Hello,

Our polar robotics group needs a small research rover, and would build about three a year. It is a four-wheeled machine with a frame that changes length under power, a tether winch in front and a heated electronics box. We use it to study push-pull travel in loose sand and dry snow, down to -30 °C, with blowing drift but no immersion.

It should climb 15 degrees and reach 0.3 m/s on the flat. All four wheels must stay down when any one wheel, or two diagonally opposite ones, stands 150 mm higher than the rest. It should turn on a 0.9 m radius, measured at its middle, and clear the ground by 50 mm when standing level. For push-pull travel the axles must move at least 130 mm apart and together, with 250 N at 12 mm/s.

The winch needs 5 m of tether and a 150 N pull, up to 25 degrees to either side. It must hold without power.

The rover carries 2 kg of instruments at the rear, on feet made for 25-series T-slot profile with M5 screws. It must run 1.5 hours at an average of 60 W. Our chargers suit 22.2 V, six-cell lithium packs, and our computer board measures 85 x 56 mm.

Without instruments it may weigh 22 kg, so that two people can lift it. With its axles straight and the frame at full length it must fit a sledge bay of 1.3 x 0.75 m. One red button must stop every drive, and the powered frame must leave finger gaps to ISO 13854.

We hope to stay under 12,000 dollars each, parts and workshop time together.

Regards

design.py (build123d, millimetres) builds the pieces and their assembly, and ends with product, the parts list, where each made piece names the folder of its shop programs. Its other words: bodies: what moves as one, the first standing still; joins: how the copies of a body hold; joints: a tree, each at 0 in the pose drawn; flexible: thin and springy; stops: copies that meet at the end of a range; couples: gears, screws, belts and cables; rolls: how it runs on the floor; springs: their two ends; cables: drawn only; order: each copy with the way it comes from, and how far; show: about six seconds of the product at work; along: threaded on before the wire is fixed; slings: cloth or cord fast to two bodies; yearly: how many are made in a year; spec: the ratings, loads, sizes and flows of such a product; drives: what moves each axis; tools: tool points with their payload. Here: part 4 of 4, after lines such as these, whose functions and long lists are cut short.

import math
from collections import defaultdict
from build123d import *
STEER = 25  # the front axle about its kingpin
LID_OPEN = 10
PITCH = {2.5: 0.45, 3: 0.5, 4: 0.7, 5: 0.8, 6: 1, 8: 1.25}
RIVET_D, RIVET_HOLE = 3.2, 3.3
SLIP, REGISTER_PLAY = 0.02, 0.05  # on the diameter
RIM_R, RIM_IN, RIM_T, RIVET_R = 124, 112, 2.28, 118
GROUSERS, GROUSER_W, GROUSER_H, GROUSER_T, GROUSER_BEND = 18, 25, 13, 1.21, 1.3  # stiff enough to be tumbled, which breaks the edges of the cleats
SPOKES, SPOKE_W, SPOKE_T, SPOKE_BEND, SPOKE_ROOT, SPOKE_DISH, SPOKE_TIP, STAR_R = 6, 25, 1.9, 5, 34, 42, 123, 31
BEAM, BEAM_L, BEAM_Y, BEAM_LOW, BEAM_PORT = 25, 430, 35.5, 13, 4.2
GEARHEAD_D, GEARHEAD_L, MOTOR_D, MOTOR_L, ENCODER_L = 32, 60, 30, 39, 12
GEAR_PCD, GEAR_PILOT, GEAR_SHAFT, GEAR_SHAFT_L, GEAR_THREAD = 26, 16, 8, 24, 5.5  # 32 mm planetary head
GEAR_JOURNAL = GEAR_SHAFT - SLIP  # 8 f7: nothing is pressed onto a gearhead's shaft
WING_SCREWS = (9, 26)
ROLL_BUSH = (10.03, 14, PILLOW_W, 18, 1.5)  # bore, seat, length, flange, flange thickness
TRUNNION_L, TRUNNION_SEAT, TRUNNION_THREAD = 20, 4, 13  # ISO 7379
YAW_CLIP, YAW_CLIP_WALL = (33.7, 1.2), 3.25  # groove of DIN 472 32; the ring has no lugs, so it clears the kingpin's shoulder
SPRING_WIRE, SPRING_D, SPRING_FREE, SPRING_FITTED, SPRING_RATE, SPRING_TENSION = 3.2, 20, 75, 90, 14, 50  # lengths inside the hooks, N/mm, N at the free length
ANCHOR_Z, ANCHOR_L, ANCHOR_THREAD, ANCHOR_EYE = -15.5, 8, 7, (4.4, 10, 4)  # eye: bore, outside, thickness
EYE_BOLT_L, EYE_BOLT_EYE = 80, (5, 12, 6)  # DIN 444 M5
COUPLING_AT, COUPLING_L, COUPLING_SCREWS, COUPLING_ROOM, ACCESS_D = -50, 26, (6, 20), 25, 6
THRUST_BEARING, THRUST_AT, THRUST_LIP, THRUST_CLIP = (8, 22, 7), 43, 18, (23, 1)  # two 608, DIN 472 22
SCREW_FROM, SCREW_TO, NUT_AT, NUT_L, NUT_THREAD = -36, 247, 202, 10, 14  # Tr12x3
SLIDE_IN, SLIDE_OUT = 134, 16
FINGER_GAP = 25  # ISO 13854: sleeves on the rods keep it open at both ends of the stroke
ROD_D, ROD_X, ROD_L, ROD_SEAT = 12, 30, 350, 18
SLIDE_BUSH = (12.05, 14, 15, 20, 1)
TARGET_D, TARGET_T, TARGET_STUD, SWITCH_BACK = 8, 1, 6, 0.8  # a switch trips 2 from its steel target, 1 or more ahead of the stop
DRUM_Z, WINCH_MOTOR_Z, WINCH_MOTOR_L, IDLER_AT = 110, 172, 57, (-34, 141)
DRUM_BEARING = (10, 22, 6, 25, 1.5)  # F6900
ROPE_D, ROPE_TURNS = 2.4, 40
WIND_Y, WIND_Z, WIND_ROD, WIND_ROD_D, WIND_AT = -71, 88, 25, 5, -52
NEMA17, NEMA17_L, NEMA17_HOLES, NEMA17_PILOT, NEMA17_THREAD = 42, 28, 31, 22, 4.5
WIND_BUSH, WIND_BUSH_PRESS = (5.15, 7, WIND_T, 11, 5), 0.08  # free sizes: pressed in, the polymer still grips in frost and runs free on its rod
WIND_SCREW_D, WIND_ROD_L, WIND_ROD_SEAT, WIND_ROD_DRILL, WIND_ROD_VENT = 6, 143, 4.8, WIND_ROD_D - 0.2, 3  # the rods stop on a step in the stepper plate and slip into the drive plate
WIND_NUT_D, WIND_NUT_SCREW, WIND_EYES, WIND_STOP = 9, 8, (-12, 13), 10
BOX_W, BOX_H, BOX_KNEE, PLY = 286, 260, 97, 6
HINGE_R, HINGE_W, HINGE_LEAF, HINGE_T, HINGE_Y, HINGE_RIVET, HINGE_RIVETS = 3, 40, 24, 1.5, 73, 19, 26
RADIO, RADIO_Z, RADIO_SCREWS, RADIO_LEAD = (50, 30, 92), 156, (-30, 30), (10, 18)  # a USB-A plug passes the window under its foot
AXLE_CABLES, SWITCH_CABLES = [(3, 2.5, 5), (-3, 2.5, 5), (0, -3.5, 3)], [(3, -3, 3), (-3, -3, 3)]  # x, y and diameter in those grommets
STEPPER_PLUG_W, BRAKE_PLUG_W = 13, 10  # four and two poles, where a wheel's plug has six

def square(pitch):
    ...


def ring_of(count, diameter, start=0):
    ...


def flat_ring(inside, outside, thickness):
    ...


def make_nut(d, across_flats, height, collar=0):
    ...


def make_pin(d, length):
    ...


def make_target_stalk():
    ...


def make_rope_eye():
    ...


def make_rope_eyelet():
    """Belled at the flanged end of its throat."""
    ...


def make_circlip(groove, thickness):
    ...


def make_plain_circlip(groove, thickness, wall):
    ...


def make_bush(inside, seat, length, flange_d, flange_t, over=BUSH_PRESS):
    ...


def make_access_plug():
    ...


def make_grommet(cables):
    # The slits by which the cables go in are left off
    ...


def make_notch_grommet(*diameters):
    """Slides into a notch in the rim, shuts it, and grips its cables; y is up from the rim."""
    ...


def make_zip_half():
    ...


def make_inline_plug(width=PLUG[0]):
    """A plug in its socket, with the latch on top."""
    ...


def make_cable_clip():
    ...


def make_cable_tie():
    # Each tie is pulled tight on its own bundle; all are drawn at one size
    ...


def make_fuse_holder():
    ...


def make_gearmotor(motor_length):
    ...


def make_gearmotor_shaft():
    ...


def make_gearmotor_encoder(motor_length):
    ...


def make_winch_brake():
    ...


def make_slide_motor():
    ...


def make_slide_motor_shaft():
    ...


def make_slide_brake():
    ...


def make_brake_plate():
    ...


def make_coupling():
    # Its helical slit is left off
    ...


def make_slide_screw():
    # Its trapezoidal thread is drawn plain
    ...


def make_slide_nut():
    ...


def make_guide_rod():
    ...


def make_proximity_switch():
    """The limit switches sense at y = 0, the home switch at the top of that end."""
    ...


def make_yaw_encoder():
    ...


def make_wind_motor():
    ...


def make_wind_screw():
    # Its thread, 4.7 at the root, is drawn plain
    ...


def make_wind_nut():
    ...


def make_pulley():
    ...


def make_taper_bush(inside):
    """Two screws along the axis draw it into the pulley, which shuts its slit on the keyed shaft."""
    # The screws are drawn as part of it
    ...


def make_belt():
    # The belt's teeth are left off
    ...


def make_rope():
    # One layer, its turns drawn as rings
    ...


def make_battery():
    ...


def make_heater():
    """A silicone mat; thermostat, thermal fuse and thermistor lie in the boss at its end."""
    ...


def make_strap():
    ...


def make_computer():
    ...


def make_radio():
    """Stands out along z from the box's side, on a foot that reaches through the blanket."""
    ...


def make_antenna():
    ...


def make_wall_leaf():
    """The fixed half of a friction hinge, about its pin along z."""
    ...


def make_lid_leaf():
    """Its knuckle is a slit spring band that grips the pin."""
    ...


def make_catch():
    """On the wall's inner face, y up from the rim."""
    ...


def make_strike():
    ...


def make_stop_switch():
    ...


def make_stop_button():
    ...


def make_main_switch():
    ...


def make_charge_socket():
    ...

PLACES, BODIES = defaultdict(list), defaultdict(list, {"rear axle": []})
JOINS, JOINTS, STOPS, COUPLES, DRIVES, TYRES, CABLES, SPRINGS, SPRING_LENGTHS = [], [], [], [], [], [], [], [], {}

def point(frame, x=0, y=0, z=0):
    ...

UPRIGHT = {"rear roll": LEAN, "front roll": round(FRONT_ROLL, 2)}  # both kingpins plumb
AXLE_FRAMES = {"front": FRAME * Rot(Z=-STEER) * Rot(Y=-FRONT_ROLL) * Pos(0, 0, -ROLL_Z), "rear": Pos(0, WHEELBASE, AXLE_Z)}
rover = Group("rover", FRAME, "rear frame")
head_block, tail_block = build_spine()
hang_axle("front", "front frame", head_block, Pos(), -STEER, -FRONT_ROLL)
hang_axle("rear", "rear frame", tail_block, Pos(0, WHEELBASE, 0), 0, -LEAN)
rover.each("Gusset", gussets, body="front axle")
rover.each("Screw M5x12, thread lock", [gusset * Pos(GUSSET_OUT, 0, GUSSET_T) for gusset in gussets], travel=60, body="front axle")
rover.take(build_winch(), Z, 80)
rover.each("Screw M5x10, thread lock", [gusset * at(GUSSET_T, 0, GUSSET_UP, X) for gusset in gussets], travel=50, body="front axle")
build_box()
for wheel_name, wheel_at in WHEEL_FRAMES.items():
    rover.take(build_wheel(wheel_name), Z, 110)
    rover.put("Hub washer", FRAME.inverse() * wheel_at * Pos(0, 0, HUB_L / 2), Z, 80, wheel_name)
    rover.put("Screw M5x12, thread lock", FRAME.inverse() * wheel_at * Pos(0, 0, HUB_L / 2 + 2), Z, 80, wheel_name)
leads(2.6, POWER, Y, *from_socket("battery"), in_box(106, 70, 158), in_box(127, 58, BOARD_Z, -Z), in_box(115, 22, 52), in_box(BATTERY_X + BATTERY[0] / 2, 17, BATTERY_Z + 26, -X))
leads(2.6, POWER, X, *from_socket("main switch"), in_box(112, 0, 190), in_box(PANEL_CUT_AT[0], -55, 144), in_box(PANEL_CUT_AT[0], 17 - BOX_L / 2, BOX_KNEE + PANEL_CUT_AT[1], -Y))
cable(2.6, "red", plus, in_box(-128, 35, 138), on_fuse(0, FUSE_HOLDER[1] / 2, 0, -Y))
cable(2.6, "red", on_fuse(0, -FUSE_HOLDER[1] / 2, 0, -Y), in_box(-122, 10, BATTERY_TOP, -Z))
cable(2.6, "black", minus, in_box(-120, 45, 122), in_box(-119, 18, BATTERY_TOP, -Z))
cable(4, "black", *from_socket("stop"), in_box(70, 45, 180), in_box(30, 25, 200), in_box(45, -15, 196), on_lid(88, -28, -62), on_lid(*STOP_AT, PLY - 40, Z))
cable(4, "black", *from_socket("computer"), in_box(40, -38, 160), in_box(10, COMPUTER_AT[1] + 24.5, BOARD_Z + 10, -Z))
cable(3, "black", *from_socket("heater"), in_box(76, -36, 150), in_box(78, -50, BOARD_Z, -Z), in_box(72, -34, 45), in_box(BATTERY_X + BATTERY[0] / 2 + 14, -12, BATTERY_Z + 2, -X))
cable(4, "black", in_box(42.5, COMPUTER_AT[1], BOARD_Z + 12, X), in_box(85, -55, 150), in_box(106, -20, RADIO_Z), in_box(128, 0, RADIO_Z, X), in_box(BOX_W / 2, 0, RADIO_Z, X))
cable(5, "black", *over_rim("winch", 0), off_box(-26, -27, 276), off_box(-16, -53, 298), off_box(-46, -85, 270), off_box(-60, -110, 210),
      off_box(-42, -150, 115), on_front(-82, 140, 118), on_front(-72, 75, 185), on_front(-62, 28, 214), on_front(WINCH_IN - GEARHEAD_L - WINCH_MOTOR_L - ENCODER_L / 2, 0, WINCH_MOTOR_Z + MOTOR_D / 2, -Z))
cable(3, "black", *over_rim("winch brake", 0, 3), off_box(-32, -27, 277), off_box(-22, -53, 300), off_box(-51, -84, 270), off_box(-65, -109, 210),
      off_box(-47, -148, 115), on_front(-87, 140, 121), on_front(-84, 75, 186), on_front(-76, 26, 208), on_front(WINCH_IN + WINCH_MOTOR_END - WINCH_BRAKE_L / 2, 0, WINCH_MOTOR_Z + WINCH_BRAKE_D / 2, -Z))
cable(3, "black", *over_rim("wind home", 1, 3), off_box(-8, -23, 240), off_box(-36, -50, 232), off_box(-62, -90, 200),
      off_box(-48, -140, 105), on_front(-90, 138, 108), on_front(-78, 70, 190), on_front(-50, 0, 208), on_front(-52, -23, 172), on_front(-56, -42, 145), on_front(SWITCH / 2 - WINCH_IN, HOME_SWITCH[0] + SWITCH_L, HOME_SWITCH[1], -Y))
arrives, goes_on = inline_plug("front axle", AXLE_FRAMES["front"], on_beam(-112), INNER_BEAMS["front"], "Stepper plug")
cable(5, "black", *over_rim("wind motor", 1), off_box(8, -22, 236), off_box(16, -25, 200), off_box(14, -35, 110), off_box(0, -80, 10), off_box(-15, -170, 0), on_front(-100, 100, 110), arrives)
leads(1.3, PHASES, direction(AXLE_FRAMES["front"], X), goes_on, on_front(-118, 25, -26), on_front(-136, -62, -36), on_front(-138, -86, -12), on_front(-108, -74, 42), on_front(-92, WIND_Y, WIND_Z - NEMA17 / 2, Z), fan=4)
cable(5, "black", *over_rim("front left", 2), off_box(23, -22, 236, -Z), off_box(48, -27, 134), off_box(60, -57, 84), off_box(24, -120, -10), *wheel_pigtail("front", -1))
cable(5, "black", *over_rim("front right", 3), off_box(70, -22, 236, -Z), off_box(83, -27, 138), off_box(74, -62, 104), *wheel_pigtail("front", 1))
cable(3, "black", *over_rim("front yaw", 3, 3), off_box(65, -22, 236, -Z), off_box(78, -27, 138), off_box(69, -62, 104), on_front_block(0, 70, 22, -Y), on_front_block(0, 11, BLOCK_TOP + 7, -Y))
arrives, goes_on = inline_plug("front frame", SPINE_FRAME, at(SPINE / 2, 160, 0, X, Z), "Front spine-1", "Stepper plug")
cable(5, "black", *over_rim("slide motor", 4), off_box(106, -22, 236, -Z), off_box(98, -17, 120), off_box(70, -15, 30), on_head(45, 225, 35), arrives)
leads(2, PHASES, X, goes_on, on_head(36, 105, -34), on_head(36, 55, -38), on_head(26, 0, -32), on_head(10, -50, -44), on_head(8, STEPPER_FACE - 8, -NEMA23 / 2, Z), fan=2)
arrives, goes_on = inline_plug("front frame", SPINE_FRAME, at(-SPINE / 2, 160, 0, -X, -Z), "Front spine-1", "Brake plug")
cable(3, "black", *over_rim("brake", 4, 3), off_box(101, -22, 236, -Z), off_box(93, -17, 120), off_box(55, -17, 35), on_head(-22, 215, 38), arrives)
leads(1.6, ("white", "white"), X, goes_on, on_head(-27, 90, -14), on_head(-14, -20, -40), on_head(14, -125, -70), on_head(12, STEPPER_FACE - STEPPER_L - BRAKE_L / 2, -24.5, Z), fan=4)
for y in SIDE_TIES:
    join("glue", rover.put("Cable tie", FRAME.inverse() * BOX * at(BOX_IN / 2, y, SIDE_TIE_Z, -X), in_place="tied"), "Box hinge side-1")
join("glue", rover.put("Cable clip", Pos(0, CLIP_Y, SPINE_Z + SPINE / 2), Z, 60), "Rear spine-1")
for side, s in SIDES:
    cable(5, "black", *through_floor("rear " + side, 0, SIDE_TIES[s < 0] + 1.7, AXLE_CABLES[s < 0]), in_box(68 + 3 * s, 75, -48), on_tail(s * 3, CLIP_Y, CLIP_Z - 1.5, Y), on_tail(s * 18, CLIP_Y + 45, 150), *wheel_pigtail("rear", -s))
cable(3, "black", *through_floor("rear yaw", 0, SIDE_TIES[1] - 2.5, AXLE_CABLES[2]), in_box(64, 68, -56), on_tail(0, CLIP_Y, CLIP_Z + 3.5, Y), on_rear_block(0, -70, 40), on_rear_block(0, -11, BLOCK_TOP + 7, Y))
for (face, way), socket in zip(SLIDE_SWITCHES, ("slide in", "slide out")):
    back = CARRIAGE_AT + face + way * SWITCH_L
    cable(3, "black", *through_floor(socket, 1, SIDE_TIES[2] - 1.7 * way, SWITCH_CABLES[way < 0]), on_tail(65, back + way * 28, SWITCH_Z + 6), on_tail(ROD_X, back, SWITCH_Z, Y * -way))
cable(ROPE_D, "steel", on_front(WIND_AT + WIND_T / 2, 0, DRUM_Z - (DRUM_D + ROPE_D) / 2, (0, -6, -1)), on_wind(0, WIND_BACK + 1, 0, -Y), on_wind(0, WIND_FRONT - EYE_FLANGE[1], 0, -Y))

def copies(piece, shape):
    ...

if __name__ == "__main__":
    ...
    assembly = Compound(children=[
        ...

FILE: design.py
        *copies("Yaw circlip", make_plain_circlip(*YAW_CLIP, YAW_CLIP_WALL)),  # Yaw circlip
        *copies("Thrust circlip", make_circlip(*THRUST_CLIP)),  # Thrust circlip
        *copies("Roll bush", make_bush(*ROLL_BUSH)),  # Roll bush
        *copies("Slide bush", make_bush(*SLIDE_BUSH)),  # Slide bush
        *copies("Level-wind bush", make_bush(*WIND_BUSH, WIND_BUSH_PRESS)),  # Level-wind bush
        *copies("Rope eyelet", make_rope_eyelet()),  # Rope eyelet
        *copies("Stop sleeve", flat_ring(5.2, 9, WIND_STOP)),  # Stop sleeve

        *copies("Slide stop sleeve", flat_ring(ROD_D + 0.2, 16, FINGER_GAP)),  # Slide stop sleeve
        *copies("Guide rod", make_guide_rod()),  # Guide rod
        *copies("Level-wind rod", make_pin(WIND_ROD_D, WIND_ROD_L)),  # Level-wind rod
        *copies("Access plug", make_access_plug()),  # Access plug
        *copies("Grommet", make_grommet(AXLE_CABLES)),  # Grommet
        *copies("Switch cable grommet", make_grommet(SWITCH_CABLES)),  # Switch cable grommet
        *copies("Notch grommet", make_notch_grommet(5)),  # Notch grommet
        *copies("Twin notch grommet", make_notch_grommet(5, 3)),  # Twin notch grommet
        *copies("Inline plug", make_inline_plug()),  # Inline plug
        *copies("Stepper plug", make_inline_plug(STEPPER_PLUG_W)),  # Stepper plug
        *copies("Brake plug", make_inline_plug(BRAKE_PLUG_W)),  # Brake plug
        *copies("Cable tie", make_cable_tie()),  # Cable tie
        *copies("Cable clip", make_cable_clip()),  # Cable clip
        *copies("Zip half", make_zip_half()),  # Zip half
        *copies("Wheel gearmotor", make_gearmotor(MOTOR_L)),  # Wheel gearmotor
        *copies("Wheel gearmotor shaft", make_gearmotor_shaft()),  # Wheel gearmotor shaft
        *copies("Wheel motor encoder", make_gearmotor_encoder(MOTOR_L)),  # Wheel motor encoder
        *copies("Winch gearmotor", make_gearmotor(WINCH_MOTOR_L)),  # Winch gearmotor
        *copies("Winch gearmotor shaft", make_gearmotor_shaft()),  # Winch gearmotor shaft
        *copies("Winch motor encoder", make_gearmotor_encoder(WINCH_MOTOR_L)),  # Winch motor encoder
        *copies("Winch brake", make_winch_brake()),  # Winch brake
        *copies("Slide motor", make_slide_motor()),  # Slide motor
        *copies("Slide motor shaft", make_slide_motor_shaft()),  # Slide motor shaft
        *copies("Slide brake", make_slide_brake()),  # Slide brake
        *copies("Brake plate", make_brake_plate()),  # Brake plate
        *copies("Coupling", make_coupling()),  # Coupling
        *copies("Slide screw", make_slide_screw()),  # Slide screw
        *copies("Slide nut, thread lock", make_slide_nut()),  # Slide nut, thread lock
        *copies("Level-wind motor", make_wind_motor()),  # Level-wind motor
        *copies("Level-wind screw", make_wind_screw()),  # Level-wind screw
        *copies("Level-wind nut", make_wind_nut()),  # Level-wind nut
        *copies("Pulley", make_pulley()),  # Pulley
        *copies("Drum taper bush", make_taper_bush(DRUM_BEARING[0] - SLIP)),  # Drum taper bush
        *copies("Motor taper bush", make_taper_bush(GEAR_JOURNAL)),  # Motor taper bush
        *copies("Belt", make_belt()),  # Belt
        *copies("Wire rope", make_rope()),  # Wire rope
        *copies("Rope eye", make_rope_eye()),  # Rope eye
        *copies("Limit switch", make_proximity_switch()),  # Limit switch
        *copies("Home switch", make_proximity_switch()),  # Home switch
        *copies("Switch target", make_pin(TARGET_D, TARGET_T)),  # Switch target
        *copies("Target stalk", make_target_stalk()),  # Target stalk
        *copies("Yaw encoder", make_yaw_encoder()),  # Yaw encoder
        *copies("Battery", make_battery()),  # Battery
        *copies("Battery heater", make_heater()),  # Battery heater
        *copies("Battery strap", make_strap()),  # Battery strap
        *copies("Computer", make_computer()),  # Computer
        *copies("Radio", make_radio()),  # Radio
        *copies("Antenna", make_antenna()),  # Antenna
        *copies("Hinge wall leaf", make_wall_leaf()),  # Hinge wall leaf
        *copies("Hinge lid leaf", make_lid_leaf()),  # Hinge lid leaf
        *copies("Lid catch", make_catch()),  # Lid catch
        *copies("Catch strike", make_strike()),  # Catch strike
        *copies("Emergency stop switch", make_stop_switch()),  # Emergency stop switch
        *copies("Emergency stop button", make_stop_button()),  # Emergency stop button
        *copies("Panel nut", make_nut(22, 26, 4)),  # Panel nut
        *copies("Main switch", make_main_switch()),  # Main switch
        *copies("Charge socket", make_charge_socket()),  # Charge socket
        *copies("Charge fuse", make_fuse_holder()),  # Charge fuse
    ])


# ================================================================ Product
AL6061, AL5052, STAINLESS = "aluminium 6061-T6", "aluminium 5052-H32", "stainless steel 303"
FINISHES = {STAINLESS: "stainless steel", "plywood": "maple", "felt": "grey felt", "foam": "black foam", "fabric": "gold", "acetal (POM)": "white plastic", "FR4": "green plastic"}
WHEEL_MOTOR = "brushed DC gear motor 32 mm, 24 V 20 W, 190:1, keyed shaft, with encoder and suppression capacitors"
WINCH_MOTOR = "brushed DC gear motor 32 mm, 24 V 30 W, 190:1, keyed shaft, with encoder, suppression capacitors and 24 V power-off brake 0.1 N m"
ROLL_SPRING = f"extension spring, wire {SPRING_WIRE}, outside {SPRING_D}, free length {SPRING_FREE}, {SPRING_RATE} N/mm, initial tension {SPRING_TENSION} N"
SLIDE_MOTOR = "stepper motor NEMA 23, 1.5 A, 1.3 N m, with 24 V power-off brake 1 N m"
SLIDE_SCREW = "lead screw Tr12x3 with machined end and bronze nut"
WIND_MOTOR = "stepper motor NEMA 17, 1.2 A, 0.2 N m, with two-start lead screw Tr6x2 P1, 4 mm end journal and flange nut"
RADIO_SET = "2.4 GHz USB radio with paddle antenna, 5 V 2 W"
HINGE = "friction torque hinge 0.8 N m"  # two hold 3.5 times the lid's 0.46 N m
STOP_SWITCH = "emergency stop button 22 mm, latching, normally closed, 24 V 3 A"


def made(folder, material):
    return {"folder": folder, "material": material, "finish": FINISHES.get(material, "aluminium")}


def thread(d, centre, z0, z1, male=False, pitch=None):
    return {"male": male, "d": d, "pitch": pitch or PITCH[d], "from": [*centre, z0], "to": [*centre, z1]}


product = {
    "name": "Polar rover prototype",
    "yearly": 3,
    "pieces": {
        "Rim ring": made("rim_ring", AL6061),
        "Grouser": made("grouser", AL5052),
        "Spoke star": made("spoke_star", AL6061),
        "Hub": made("hub", AL6061),
        "Wheel shaft": made("wheel_shaft", STAINLESS),
        "Wheel spacer": made("wheel_spacer", AL6061),
        "Seal sleeve": made("seal_sleeve", STAINLESS),
        "Felt seal": made("felt_seal", "felt"),
        "Drive housing": made("drive_housing", AL6061),
        "Motor plate": made("motor_plate", AL6061),
        "Axle beam": made("axle_beam", "aluminium 6063-T6"),
        "Pillow block": made("pillow_block", AL6061),
        "Roll block": made("roll_block", AL6061),
        "Yaw spacer": made("yaw_spacer", AL6061),
        "Kingpin": made("kingpin", STAINLESS),
        "Kingpin spacer": made("kingpin_spacer", STAINLESS),
        "Kingpin collar": made("kingpin_collar", STAINLESS),
        "Head block": made("head_block", AL6061),
        "Tail block": made("tail_block", AL6061),
        "Front spine": made("front_spine", AL6061),
        "Rear spine": made("rear_spine", AL6061),
        "Rod block": made("rod_block", AL6061),
        "Slide carriage": made("slide_carriage", AL6061),
        "Push tube": made("push_tube", AL6061),
        "Felt wiper": made("felt_wiper", "felt"),
        "Rod yoke": made("rod_yoke", AL6061),
        "Pedestal": made("pedestal", AL5052),
        "Insulating spacer": made("insulator", "acetal (POM)"),
        "Winch drive plate": made("winch_drive_plate", AL6061),
        "Winch stepper plate": made("winch_stepper_plate", AL6061),
        "Winch bridge": made("winch_bridge", AL6061),
        "Drum barrel": made("drum_barrel", AL6061),
        "Drum end": made("drum_end", "aluminium 7075-T6"),
        "Drum drive end": made("drum_drive_end", "aluminium 7075-T6"),
        "Idler": made("idler", AL6061),
        "Idler spacer": made("idler_spacer", AL6061),
        "Level-wind carriage": made("wind_carriage", AL6061),
        "Box floor": made("box_floor", "plywood"),
        "Box slope": made("box_slope", "plywood"),
        "Box end": made("box_end", "plywood"),
        "Box rear end": made("box_rear_end", "plywood"),
        "Box hinge side": made("box_hinge_side", "plywood"),
        "Box catch side": made("box_catch_side", "plywood"),
        "Lid": made("lid", "plywood"),
        "Tray post": made("tray_post", AL6061),
        "Board tray": made("board_tray", AL5052),
        "Control board": made("control_board", "FR4"),
        "End pad": made("end_pad", "foam"),
        "Slope pad": made("slope_pad", "foam"),
        "Hinge side pad": made("hinge_side_pad", "foam"),
        "Catch side pad": made("catch_side_pad", "foam"),
        "Lid pad": made("lid_pad", "foam"),
        "End quilt": made("end_quilt", "fabric"),
        "Slope quilt": made("slope_quilt", "fabric"),
        "Hinge side quilt": made("hinge_side_quilt", "fabric"),
        "Catch side quilt": made("catch_side_quilt", "fabric"),
        "Lid quilt": made("lid_quilt", "fabric"),
        "Blanket flap": made("blanket_flap", "fabric"),
        "Floor mat": made("floor_mat", "foam"),
        "Hinge seal": made("hinge_seal", "foam"),
        "Screw M2.5x6": {"bought": "ISO7380 M2.5x6", "finish": "stainless steel"},
        "Screw M3x8": {"bought": "ISO7380 M3x8", "finish": "stainless steel"},
        "Screw M3x10": {"bought": "ISO7380 M3x10", "finish": "stainless steel"},
        "Screw M3x12": {"bought": "ISO7380 M3x12", "finish": "stainless steel"},
        "Screw M3x14": {"bought": "ISO7380 M3x14", "finish": "stainless steel"},
        "Screw M4x8, thread lock": {"bought": "ISO7380 M4x8", "finish": "stainless steel"},
        "Screw M4x16": {"bought": "ISO7380 M4x16", "finish": "stainless steel"},
        "Screw M5x10, thread lock": {"bought": "ISO7380 M5x10", "finish": "stainless steel"},
        "Screw M5x12, thread lock": {"bought": "ISO7380 M5x12", "finish": "stainless steel"},
        "Cap screw M4x12": {"bought": "ISO4762 M4x12", "finish": "stainless steel"},
        "Cap screw M4x90": {"bought": "ISO4762 M4x90", "finish": "stainless steel"},
        "Cap screw M5x16": {"bought": "ISO4762 M5x16", "finish": "stainless steel"},
        "Cap screw M5x25, thread lock": {"bought": "ISO4762 M5x25", "finish": "stainless steel"},
        "Cap screw M5x35, thread lock": {"bought": "ISO4762 M5x35", "finish": "stainless steel"},
        "Cap screw M6x16": {"bought": "ISO4762 M6x16", "finish": "stainless steel"},
        "Countersunk screw M3x10": {"bought": "ISO10642 M3x10", "finish": "stainless steel"},
        "Countersunk screw M4x16": {"bought": "ISO10642 M4x16", "finish": "stainless steel"},
        "Set screw M4x6, thread lock": {"bought": "ISO4026 M4x6"},
        "Set screw M5x8": {"bought": "ISO4026 M5x8"},
        "Screw M5x6, thread lock": {"bought": "ISO7380 M5x6", "finish": "stainless steel"},
        "Lock nut M4": {"bought": "ISO10511 M4"},
        "Lock nut M5": {"bought": "ISO7040 M5"},
        "Kingpin nut, thread lock": {"bought": "ISO4035 M12x1"},
        "Thrust nut, thread lock": {"bought": "ISO4035 M8x1"},
        "Washer M5": {"bought": "ISO7089 M5"},
        "Large washer M4": {"bought": "large washer ISO 7093, 4.3 x 12 x 1", "material": "stainless steel 304", "finish": "steel"},
        "Hub washer": {"bought": "large washer ISO 7094, 5.5 x 18 x 2", "material": "stainless steel 304", "finish": "steel"},
        "Rim rivet": {"bought": f"RIVET {RIVET_D}x{GROUSER_T + RIM_T:g}", "material": AL5052, "finish": "aluminium"},
        "Spoke rivet": {"bought": f"RIVET {RIVET_D}x{GROUSER_T + RIM_T + SPOKE_T:g}", "material": AL5052, "finish": "aluminium"},
        "Box rivet": {"bought": f"RIVET {RIVET_D}x{PLY + HINGE_T:g}", "material": AL5052, "finish": "aluminium"},
        "Standoff M3": {"bought": "STANDOFF M3x10"},
        "Standoff M2.5": {"bought": "STANDOFF M2.5x10"},
        "Yaw stop pin": {"bought": "hardened dowel pin ISO 8734 8 x 28", "material": "stainless steel 420", "finish": "steel"},
        "Bridge dowel": {"bought": "ISO2338 4x12"},
        "Encoder magnet": {"bought": "MAGNET 6x3"},
        "Key": {"bought": "parallel key DIN 6885 A 4 x 4 x 14", "material": "steel C45", "finish": "steel"},
        "Gear key": {"bought": "parallel key DIN 6885 A 3 x 3 x 14", "material": "steel C45", "finish": "steel"},
        "Trunnion": {"bought": "shoulder screw ISO 7379 10 x 20, with locking patch", "material": "stainless steel 304", "finish": "steel", "threads": [thread(8, (0, 0), -TRUNNION_L, -TRUNNION_L - TRUNNION_THREAD, male=True)]},
        "Spring anchor, thread lock": {"bought": "spring anchor M5 with eye", "material": "stainless steel 304", "finish": "steel", "threads": [thread(5, (0, 0), 0, -ANCHOR_THREAD, male=True)]},
        "Eye bolt": {"bought": "eye bolt DIN 444 LB M5 x 80", "material": "stainless steel 304", "finish": "steel", "threads": [thread(5, (0, 0), 10, EYE_BOLT_L, male=True)]},
        "Roll spring, right": {"bought": ROLL_SPRING, "material": "stainless spring steel 301", "finish": "steel", "grams": 54},
        "Roll spring, left": {"bought": ROLL_SPRING, "material": "stainless spring steel 301", "finish": "steel", "grams": 54},
        "T-nut": {"bought": "slide-in T-nut M5 with spring ball, 25 series", "material": "mild steel S235", "finish": "zinc steel", "threads": [thread(5, (0, 0), -0.6, -6)]},
        "Double T-nut": {"bought": "slide-in double T-nut M5 with spring ball, 25 series", "material": "mild steel S235", "finish": "zinc steel", "threads": [thread(5, (x, 0), -0.6, -6) for x in WING_SCREWS]},
        "Gusset": {"bought": "gusseted corner bracket 46 x 46 x 22, 25 series", "material": "aluminium 6063-T6", "finish": "aluminium"},
        "Wheel bearing inner ring": {"bought": "ball bearing 6001-2RS C3", "material": "bearing steel 100Cr6", "finish": "steel"},
        "Wheel bearing outer ring": {"bought": "ball bearing 6001-2RS C3", "material": "bearing steel 100Cr6", "finish": "steel"},
        "Yaw bearing inner ring": {"bought": "ball bearing 6804-2RS", "material": "bearing steel 100Cr6", "finish": "steel"},
        "Yaw bearing outer ring": {"bought": "ball bearing 6804-2RS", "material": "bearing steel 100Cr6", "finish": "steel"},
        "Thrust bearing inner ring": {"bought": "BEARING 608"},
        "Thrust bearing outer ring": {"bought": "BEARING 608"},
        "Idler bearing inner ring": {"bought": "ball bearing 625-2RS", "material": "bearing steel 100Cr6", "finish": "steel"},
        "Idler bearing outer ring": {"bought": "ball bearing 625-2RS", "material": "bearing steel 100Cr6", "finish": "steel"},
        "Drum bearing inner ring": {"bought": "flanged ball bearing F6900-2RS", "material": "bearing steel 100Cr6", "finish": "steel"},
        "Drum bearing outer ring": {"bought": "flanged ball bearing F6900-2RS", "material": "bearing steel 100Cr6", "finish": "blackened steel"},
        "Pulley bearing inner ring": {"bought": "flanged ball bearing F688-2RS", "material": "bearing steel 100Cr6", "finish": "steel"},
        "Pulley bearing outer ring": {"bought": "flanged ball bearing F688-2RS", "material": "bearing steel 100Cr6", "finish": "steel"},
        "Level-wind bearing inner ring": {"bought": "flanged ball bearing F634-2RS", "material": "bearing steel 100Cr6", "finish": "steel"},
        "Level-wind bearing outer ring": {"bought": "flanged ball bearing F634-2RS", "material": "bearing steel 100Cr6", "finish": "blackened steel"},
        "Wheel circlip": {"bought": "internal circlip DIN 472 for a 28 bore", "material": "spring steel", "finish": "blackened steel", "flexible": True},
        "Yaw circlip": {"bought": "internal circlip of constant section, without lugs, for the DIN 472 groove of a 32 bore", "material": "spring steel", "finish": "blackened steel", "flexible": True},
        "Thrust circlip": {"bought": "internal circlip DIN 472 for a 22 bore", "material": "spring steel", "finish": "blackened steel", "flexible": True},
        "Roll bush": {"bought": "flanged sintered bronze bush 10 x 14", "material": "sintered bronze", "finish": "bronze"},
        "Slide bush": {"bought": "flanged bronze-backed PTFE bush 12 x 14 x 15", "material": "phosphor bronze", "finish": "bronze"},
        "Level-wind bush": {"bought": "collared dry-running polymer bush 5 x 7 x 15", "material": "acetal (POM)", "finish": "black plastic"},
        "Rope eyelet": {"bought": "bell-mouthed wire-guide eyelet 3 x 7, hardened and polished", "material": "stainless steel 420", "finish": "chrome"},
        "Stop sleeve": {"bought": "nylon spacer 5.2 x 9 x 10", "material": "PA6", "finish": "black plastic"},
        "Slide stop sleeve": {"bought": "nylon spacer 12.2 x 16 x 25", "material": "PA6", "finish": "black plastic"},
        "Guide rod": {"bought": "ground shaft 12 h6 x 350, hard-chromed, both ends tapped M6", "material": "hardened shaft steel", "finish": "chrome", "threads": [thread(6, (0, 0), 0, 14), thread(6, (0, 0), ROD_L, ROD_L - 14)]},
        "Level-wind rod": {"bought": "ground stainless shaft 5 x 143", "material": "stainless steel 420", "finish": "chrome"},
        "Access plug": {"bought": "rubber blanking plug for a 6 hole", "material": "rubber EPDM", "finish": "black rubber"},
        "Grommet": {"bought": "split rubber grommet for a 20 hole, cables 5, 5 and 3", "material": "rubber EPDM", "finish": "black rubber"},
        "Switch cable grommet": {"bought": "split rubber grommet for a 20 hole, cables 3 and 3", "material": "rubber EPDM", "finish": "black rubber"},
        "Notch grommet": {"bought": "split slide-in strain relief grommet, cable 5", "material": "rubber EPDM", "finish": "black rubber"},
        "Twin notch grommet": {"bought": "split slide-in strain relief grommet, cables 5 and 3", "material": "rubber EPDM", "finish": "black rubber"},
        "Inline plug": {"bought": "keyed inline plug and socket, 6 poles, 3 A, on an adhesive pad", "material": "PA6", "finish": "black plastic"},
        "Stepper plug": {"bought": "keyed inline plug and socket, 4 poles, 3 A, on an adhesive pad", "material": "PA6", "finish": "black plastic"},
        "Brake plug": {"bought": "keyed inline plug and socket, 2 poles, 3 A, on an adhesive pad", "material": "PA6", "finish": "black plastic"},
        "Cable tie": {"bought": "cable tie 3.6 mm on a self-adhesive mount", "material": "PA6", "finish": "black plastic"},
        "Cable clip": {"bought": "self-adhesive cable clip 14 mm", "material": "PA6", "finish": "black plastic"},
        "Zip half": {"bought": "one side of a moulded zip, 270 long", "material": "fabric", "finish": "black fabric"},
        "Wheel gearmotor": {"bought": WHEEL_MOTOR, "finish": "black paint", "grams": 340, "threads": [thread(3, hole, 0, -GEAR_THREAD) for hole in ring_of(4, GEAR_PCD, 45)]},
        "Wheel gearmotor shaft": {"bought": WHEEL_MOTOR, "finish": "steel", "grams": 15},
        "Wheel motor encoder": {"bought": WHEEL_MOTOR, "finish": "#d0281e plastic", "grams": 12},
        "Winch gearmotor": {"bought": WINCH_MOTOR, "finish": "black paint", "grams": 410, "threads": [thread(3, hole, 0, -GEAR_THREAD) for hole in ring_of(4, GEAR_PCD, 45)]},
        "Winch gearmotor shaft": {"bought": WINCH_MOTOR, "finish": "steel", "grams": 15},
        "Winch motor encoder": {"bought": WINCH_MOTOR, "finish": "#d0281e plastic", "grams": 12},
        "Winch brake": {"bought": WINCH_MOTOR, "finish": "zinc steel", "grams": 35},
        "Slide motor": {"bought": SLIDE_MOTOR, "finish": "aluminium", "grams": 1050},
        "Slide motor shaft": {"bought": SLIDE_MOTOR, "finish": "blackened steel", "grams": 50},
        "Slide brake": {"bought": SLIDE_MOTOR, "finish": "dark grey paint", "grams": 290},
        "Brake plate": {"bought": SLIDE_MOTOR, "finish": "zinc steel", "grams": 65},
        "Coupling": {"bought": "flexible beam coupling 20 x 26, bores 8 and 6", "material": "aluminium 7075-T6", "finish": "aluminium", "threads": [{"male": False, "d": 4, "pitch": 0.7, "from": [10, 0, z], "to": [4, 0, z]} for z in COUPLING_SCREWS]},
        "Slide screw": {"bought": SLIDE_SCREW, "material": STAINLESS, "finish": "steel", "threads": [thread(8, (0, 0), THRUST_AT - 8, THRUST_AT + 1.5, male=True, pitch=1)]},
        "Slide nut, thread lock": {"bought": SLIDE_SCREW, "material": "phosphor bronze", "finish": "bronze", "threads": [thread(18, (0, 0), NUT_L, NUT_L + NUT_THREAD, male=True, pitch=1)]},
        "Level-wind motor": {"bought": WIND_MOTOR, "finish": "black paint", "grams": 190, "threads": [thread(3, hole, 0, -NEMA17_THREAD) for hole in square(NEMA17_HOLES)]},
        "Level-wind screw": {"bought": WIND_MOTOR, "finish": "steel", "grams": 25},
        "Level-wind nut": {"bought": WIND_MOTOR, "material": "acetal (POM)", "finish": "#e8dcc4 plastic", "grams": 2},
        "Pulley": {"bought": "flanged timing pulley HTD 5M, 32 teeth, taper bore", "material": AL6061, "finish": "steel"},
        "Drum taper bush": {"bought": "slit taper clamp bush with keyway and two screws, bore 10", "material": "steel C45", "finish": "blackened steel"},
        "Motor taper bush": {"bought": "slit taper clamp bush with keyway and two screws, bore 8", "material": "steel C45", "finish": "blackened steel"},
        "Belt": {"bought": "toothed belt HTD 285-5M-15", "material": "rubber CR", "finish": "black rubber"},
        "Wire rope": {"bought": "stainless wire rope 2.4 mm, 7 x 19, 6.4 m, with a swaged stop", "material": "stainless steel 316", "finish": "steel", "grams": 155},
        "Rope eye": {"bought": "swage eye terminal with stop ball for 2.4 mm wire rope", "material": "stainless steel 316", "finish": "steel"},
        "Limit switch": {"bought": "inductive limit switch, front sensing 2.5 mm, 12 to 24 V, NPN", "finish": "black plastic", "grams": 5},
        "Home switch": {"bought": "inductive home switch, top sensing 2.5 mm, 12 to 24 V, NPN", "finish": "black plastic", "grams": 5},
        "Switch target": {"bought": "self-adhesive steel disc 8 x 1", "material": "steel DC01", "finish": "zinc steel"},
        "Target stalk": {"bought": "cylindrical rubber buffer 8 x 25 with a steel stud M3", "finish": "black rubber", "grams": 2.5, "threads": [thread(3, (0, 0), 0, -TARGET_STUD, male=True)]},
        "Yaw encoder": {"bought": "magnetic absolute encoder, 12 bit, 3.3 V", "finish": "aluminium", "grams": 15},
        "Battery": {"bought": "lithium-polymer battery 6S 22.2 V 5 Ah with protection board and thermistor", "finish": "blue plastic", "grams": 760},
        "Battery heater": {"bought": "self-adhesive heating mat 24 V 12 W with 35 C thermostat, thermal fuse and thermistor", "finish": "#c8502d rubber", "grams": 25},
        "Battery strap": {"bought": "hook-and-loop strap 20 mm", "material": "fabric", "finish": "black fabric"},
        "Computer": {"bought": "single-board computer with inertial sensor, 85 x 56, 5 V 6 W", "finish": "green plastic", "grams": 50},
        "Radio": {"bought": RADIO_SET, "finish": "grey paint", "grams": 110, "threads": [thread(4, (0, y), 0, 8) for y in RADIO_SCREWS]},
        "Antenna": {"bought": RADIO_SET, "finish": "black plastic", "grams": 25},
        "Hinge wall leaf": {"bought": HINGE, "material": "stainless steel 304", "finish": "steel"},
        "Hinge lid leaf": {"bought": HINGE, "material": "stainless steel 304", "finish": "steel"},
        "Lid catch": {"bought": "magnetic catch 15 N", "material": "PA6", "finish": "black plastic", "grams": 12},
        "Catch strike": {"bought": "self-adhesive strike plate 10 x 30", "material": "steel DC01", "finish": "zinc steel"},
        "Emergency stop switch": {"bought": STOP_SWITCH, "finish": "chrome", "grams": 35, "threads": [thread(22, (0, 0), 0, -14, male=True, pitch=1)]},
        "Emergency stop button": {"bought": STOP_SWITCH, "finish": "#ea4534 plastic", "grams": 10},
        "Panel nut": {"bought": "panel nut M22x1", "material": "brass C360", "finish": "chrome", "threads": [thread(22, (0, 0), 0, 4, pitch=1)]},
        "Main switch": {"bought": "rocker switch for a 13 x 19.2 cut-out, 28 V 12 A", "finish": "black plastic", "grams": 4},
        "Charge socket": {"bought": "keyed panel socket XT60, female, 30 A", "finish": "black plastic", "grams": 8},
        "Charge fuse": {"bought": "mini blade fuse 7.5 A in an inline holder, on an adhesive pad", "finish": "black plastic", "grams": 10},
    },
    "bodies": BODIES,
    "joins": JOINS,
    "joints": JOINTS,
    "stops": STOPS,
    "couples": COUPLES,
    "drives": DRIVES,
    "springs": SPRINGS,
    "slings": [["Blanket flap-1", "rear frame", "lid"]],
    "rolls": {"along": [0, -1, 0], "wheels": TYRES},
    # Instruments bolt to the rear axle's T-slots; in the box they would load the frame's springs.
    "tools": [{"on": "Axle beam-4", "at": point(AXLE_FRAMES["rear"], 0, BEAM_Y + BEAM / 2, BEAM_LOW + BEAM / 2), "payload_kg": 2}],
    # Rails
    #   VBAT  22.2 V, 10 A: battery > XT30 > 10 A fuse > main switch > control board; charge socket > 7.5 A fuse > the battery's protection board
    #   STOP  22.2 V, 0.6 A: VBAT through a 1 A fuse and the stop button > the coils of all three relays, both brakes, and a 220 ohm resistor that precharges VM; the controller reads it
    #   VM    22.2 V, 9 A: VBAT through the stop relay, which the controller closes once VM is precharged; two more relays short the wheel motors while it is open
    #   5 V   2 A: converter on the control board > computer > USB > radio
    #   3.3 V 0.2 A: regulator on the control board > controller and encoders
    # Loads, by their sockets; no plug fits a socket of another kind of load
    #   front left, front right, rear left, rear right, winch: one DRV8870 each (limit 1.65 A, shunt read by the controller), encoder to a timer; 6 cores, 5 mm
    #   slide motor (1.5 A, 5 mm), wind motor (1.2 A, 5 mm): one DRV8825 each; 4 cores
    #   brake (the slide's, 0.3 A), winch brake (0.1 A): from STOP, each by a low-side MOSFET with a diode, so they close even if the relay sticks; 2 cores, 3 mm
    #   heater: 0.5 A from VBAT by a 1 A fuse and a low-side MOSFET, its thermistor to an analogue input; 7 W keep the battery at 5 C in air of -30 C; 4 cores, 3 mm
    #   slide in, slide out, wind home: VBAT, NPN output to a pulled-up input; 3 cores, 3 mm
    #   front yaw, rear yaw: 3.3 V, angle to an analogue input; 3 cores, 3 mm
    #   stop: normally closed, in the relay's coil circuit; 2 cores, 4 mm
    #   computer: 5 V and serial line; 4 cores, 4 mm
    "cables": CABLES,
    "order": rover.steps,
    "show": [
        {"move": {"lid": 45}, "seconds": 0.6},
        {"move": {"lid": -LID_OPEN, **UPRIGHT}, "seconds": 0.7},
        {"move": {"front yaw": STEER}, "seconds": 0.6},
        {"move": {"frame slide": -SLIDE_IN, "roll": 200}, "seconds": 1},
        {"move": {"frame slide": 0, "roll": 280}, "seconds": 1},
        {"move": {"roll": 600, "front yaw": 10, "rear yaw": 5}, "seconds": 1.2},
        {"move": {"roll": 950, "front yaw": STEER + 12, "rear yaw": 12}, "seconds": 1.2},
        {"move": {"winch": -10 * 360, "level wind": 10 * ROPE_D}, "seconds": 1.5, "steady": True},
    ],
    "spec": {"grams": 19000, "volts": 22.2, "watts": 60, "run_hours": 1.5, "hot": {"Battery heater-1": 35}},
}
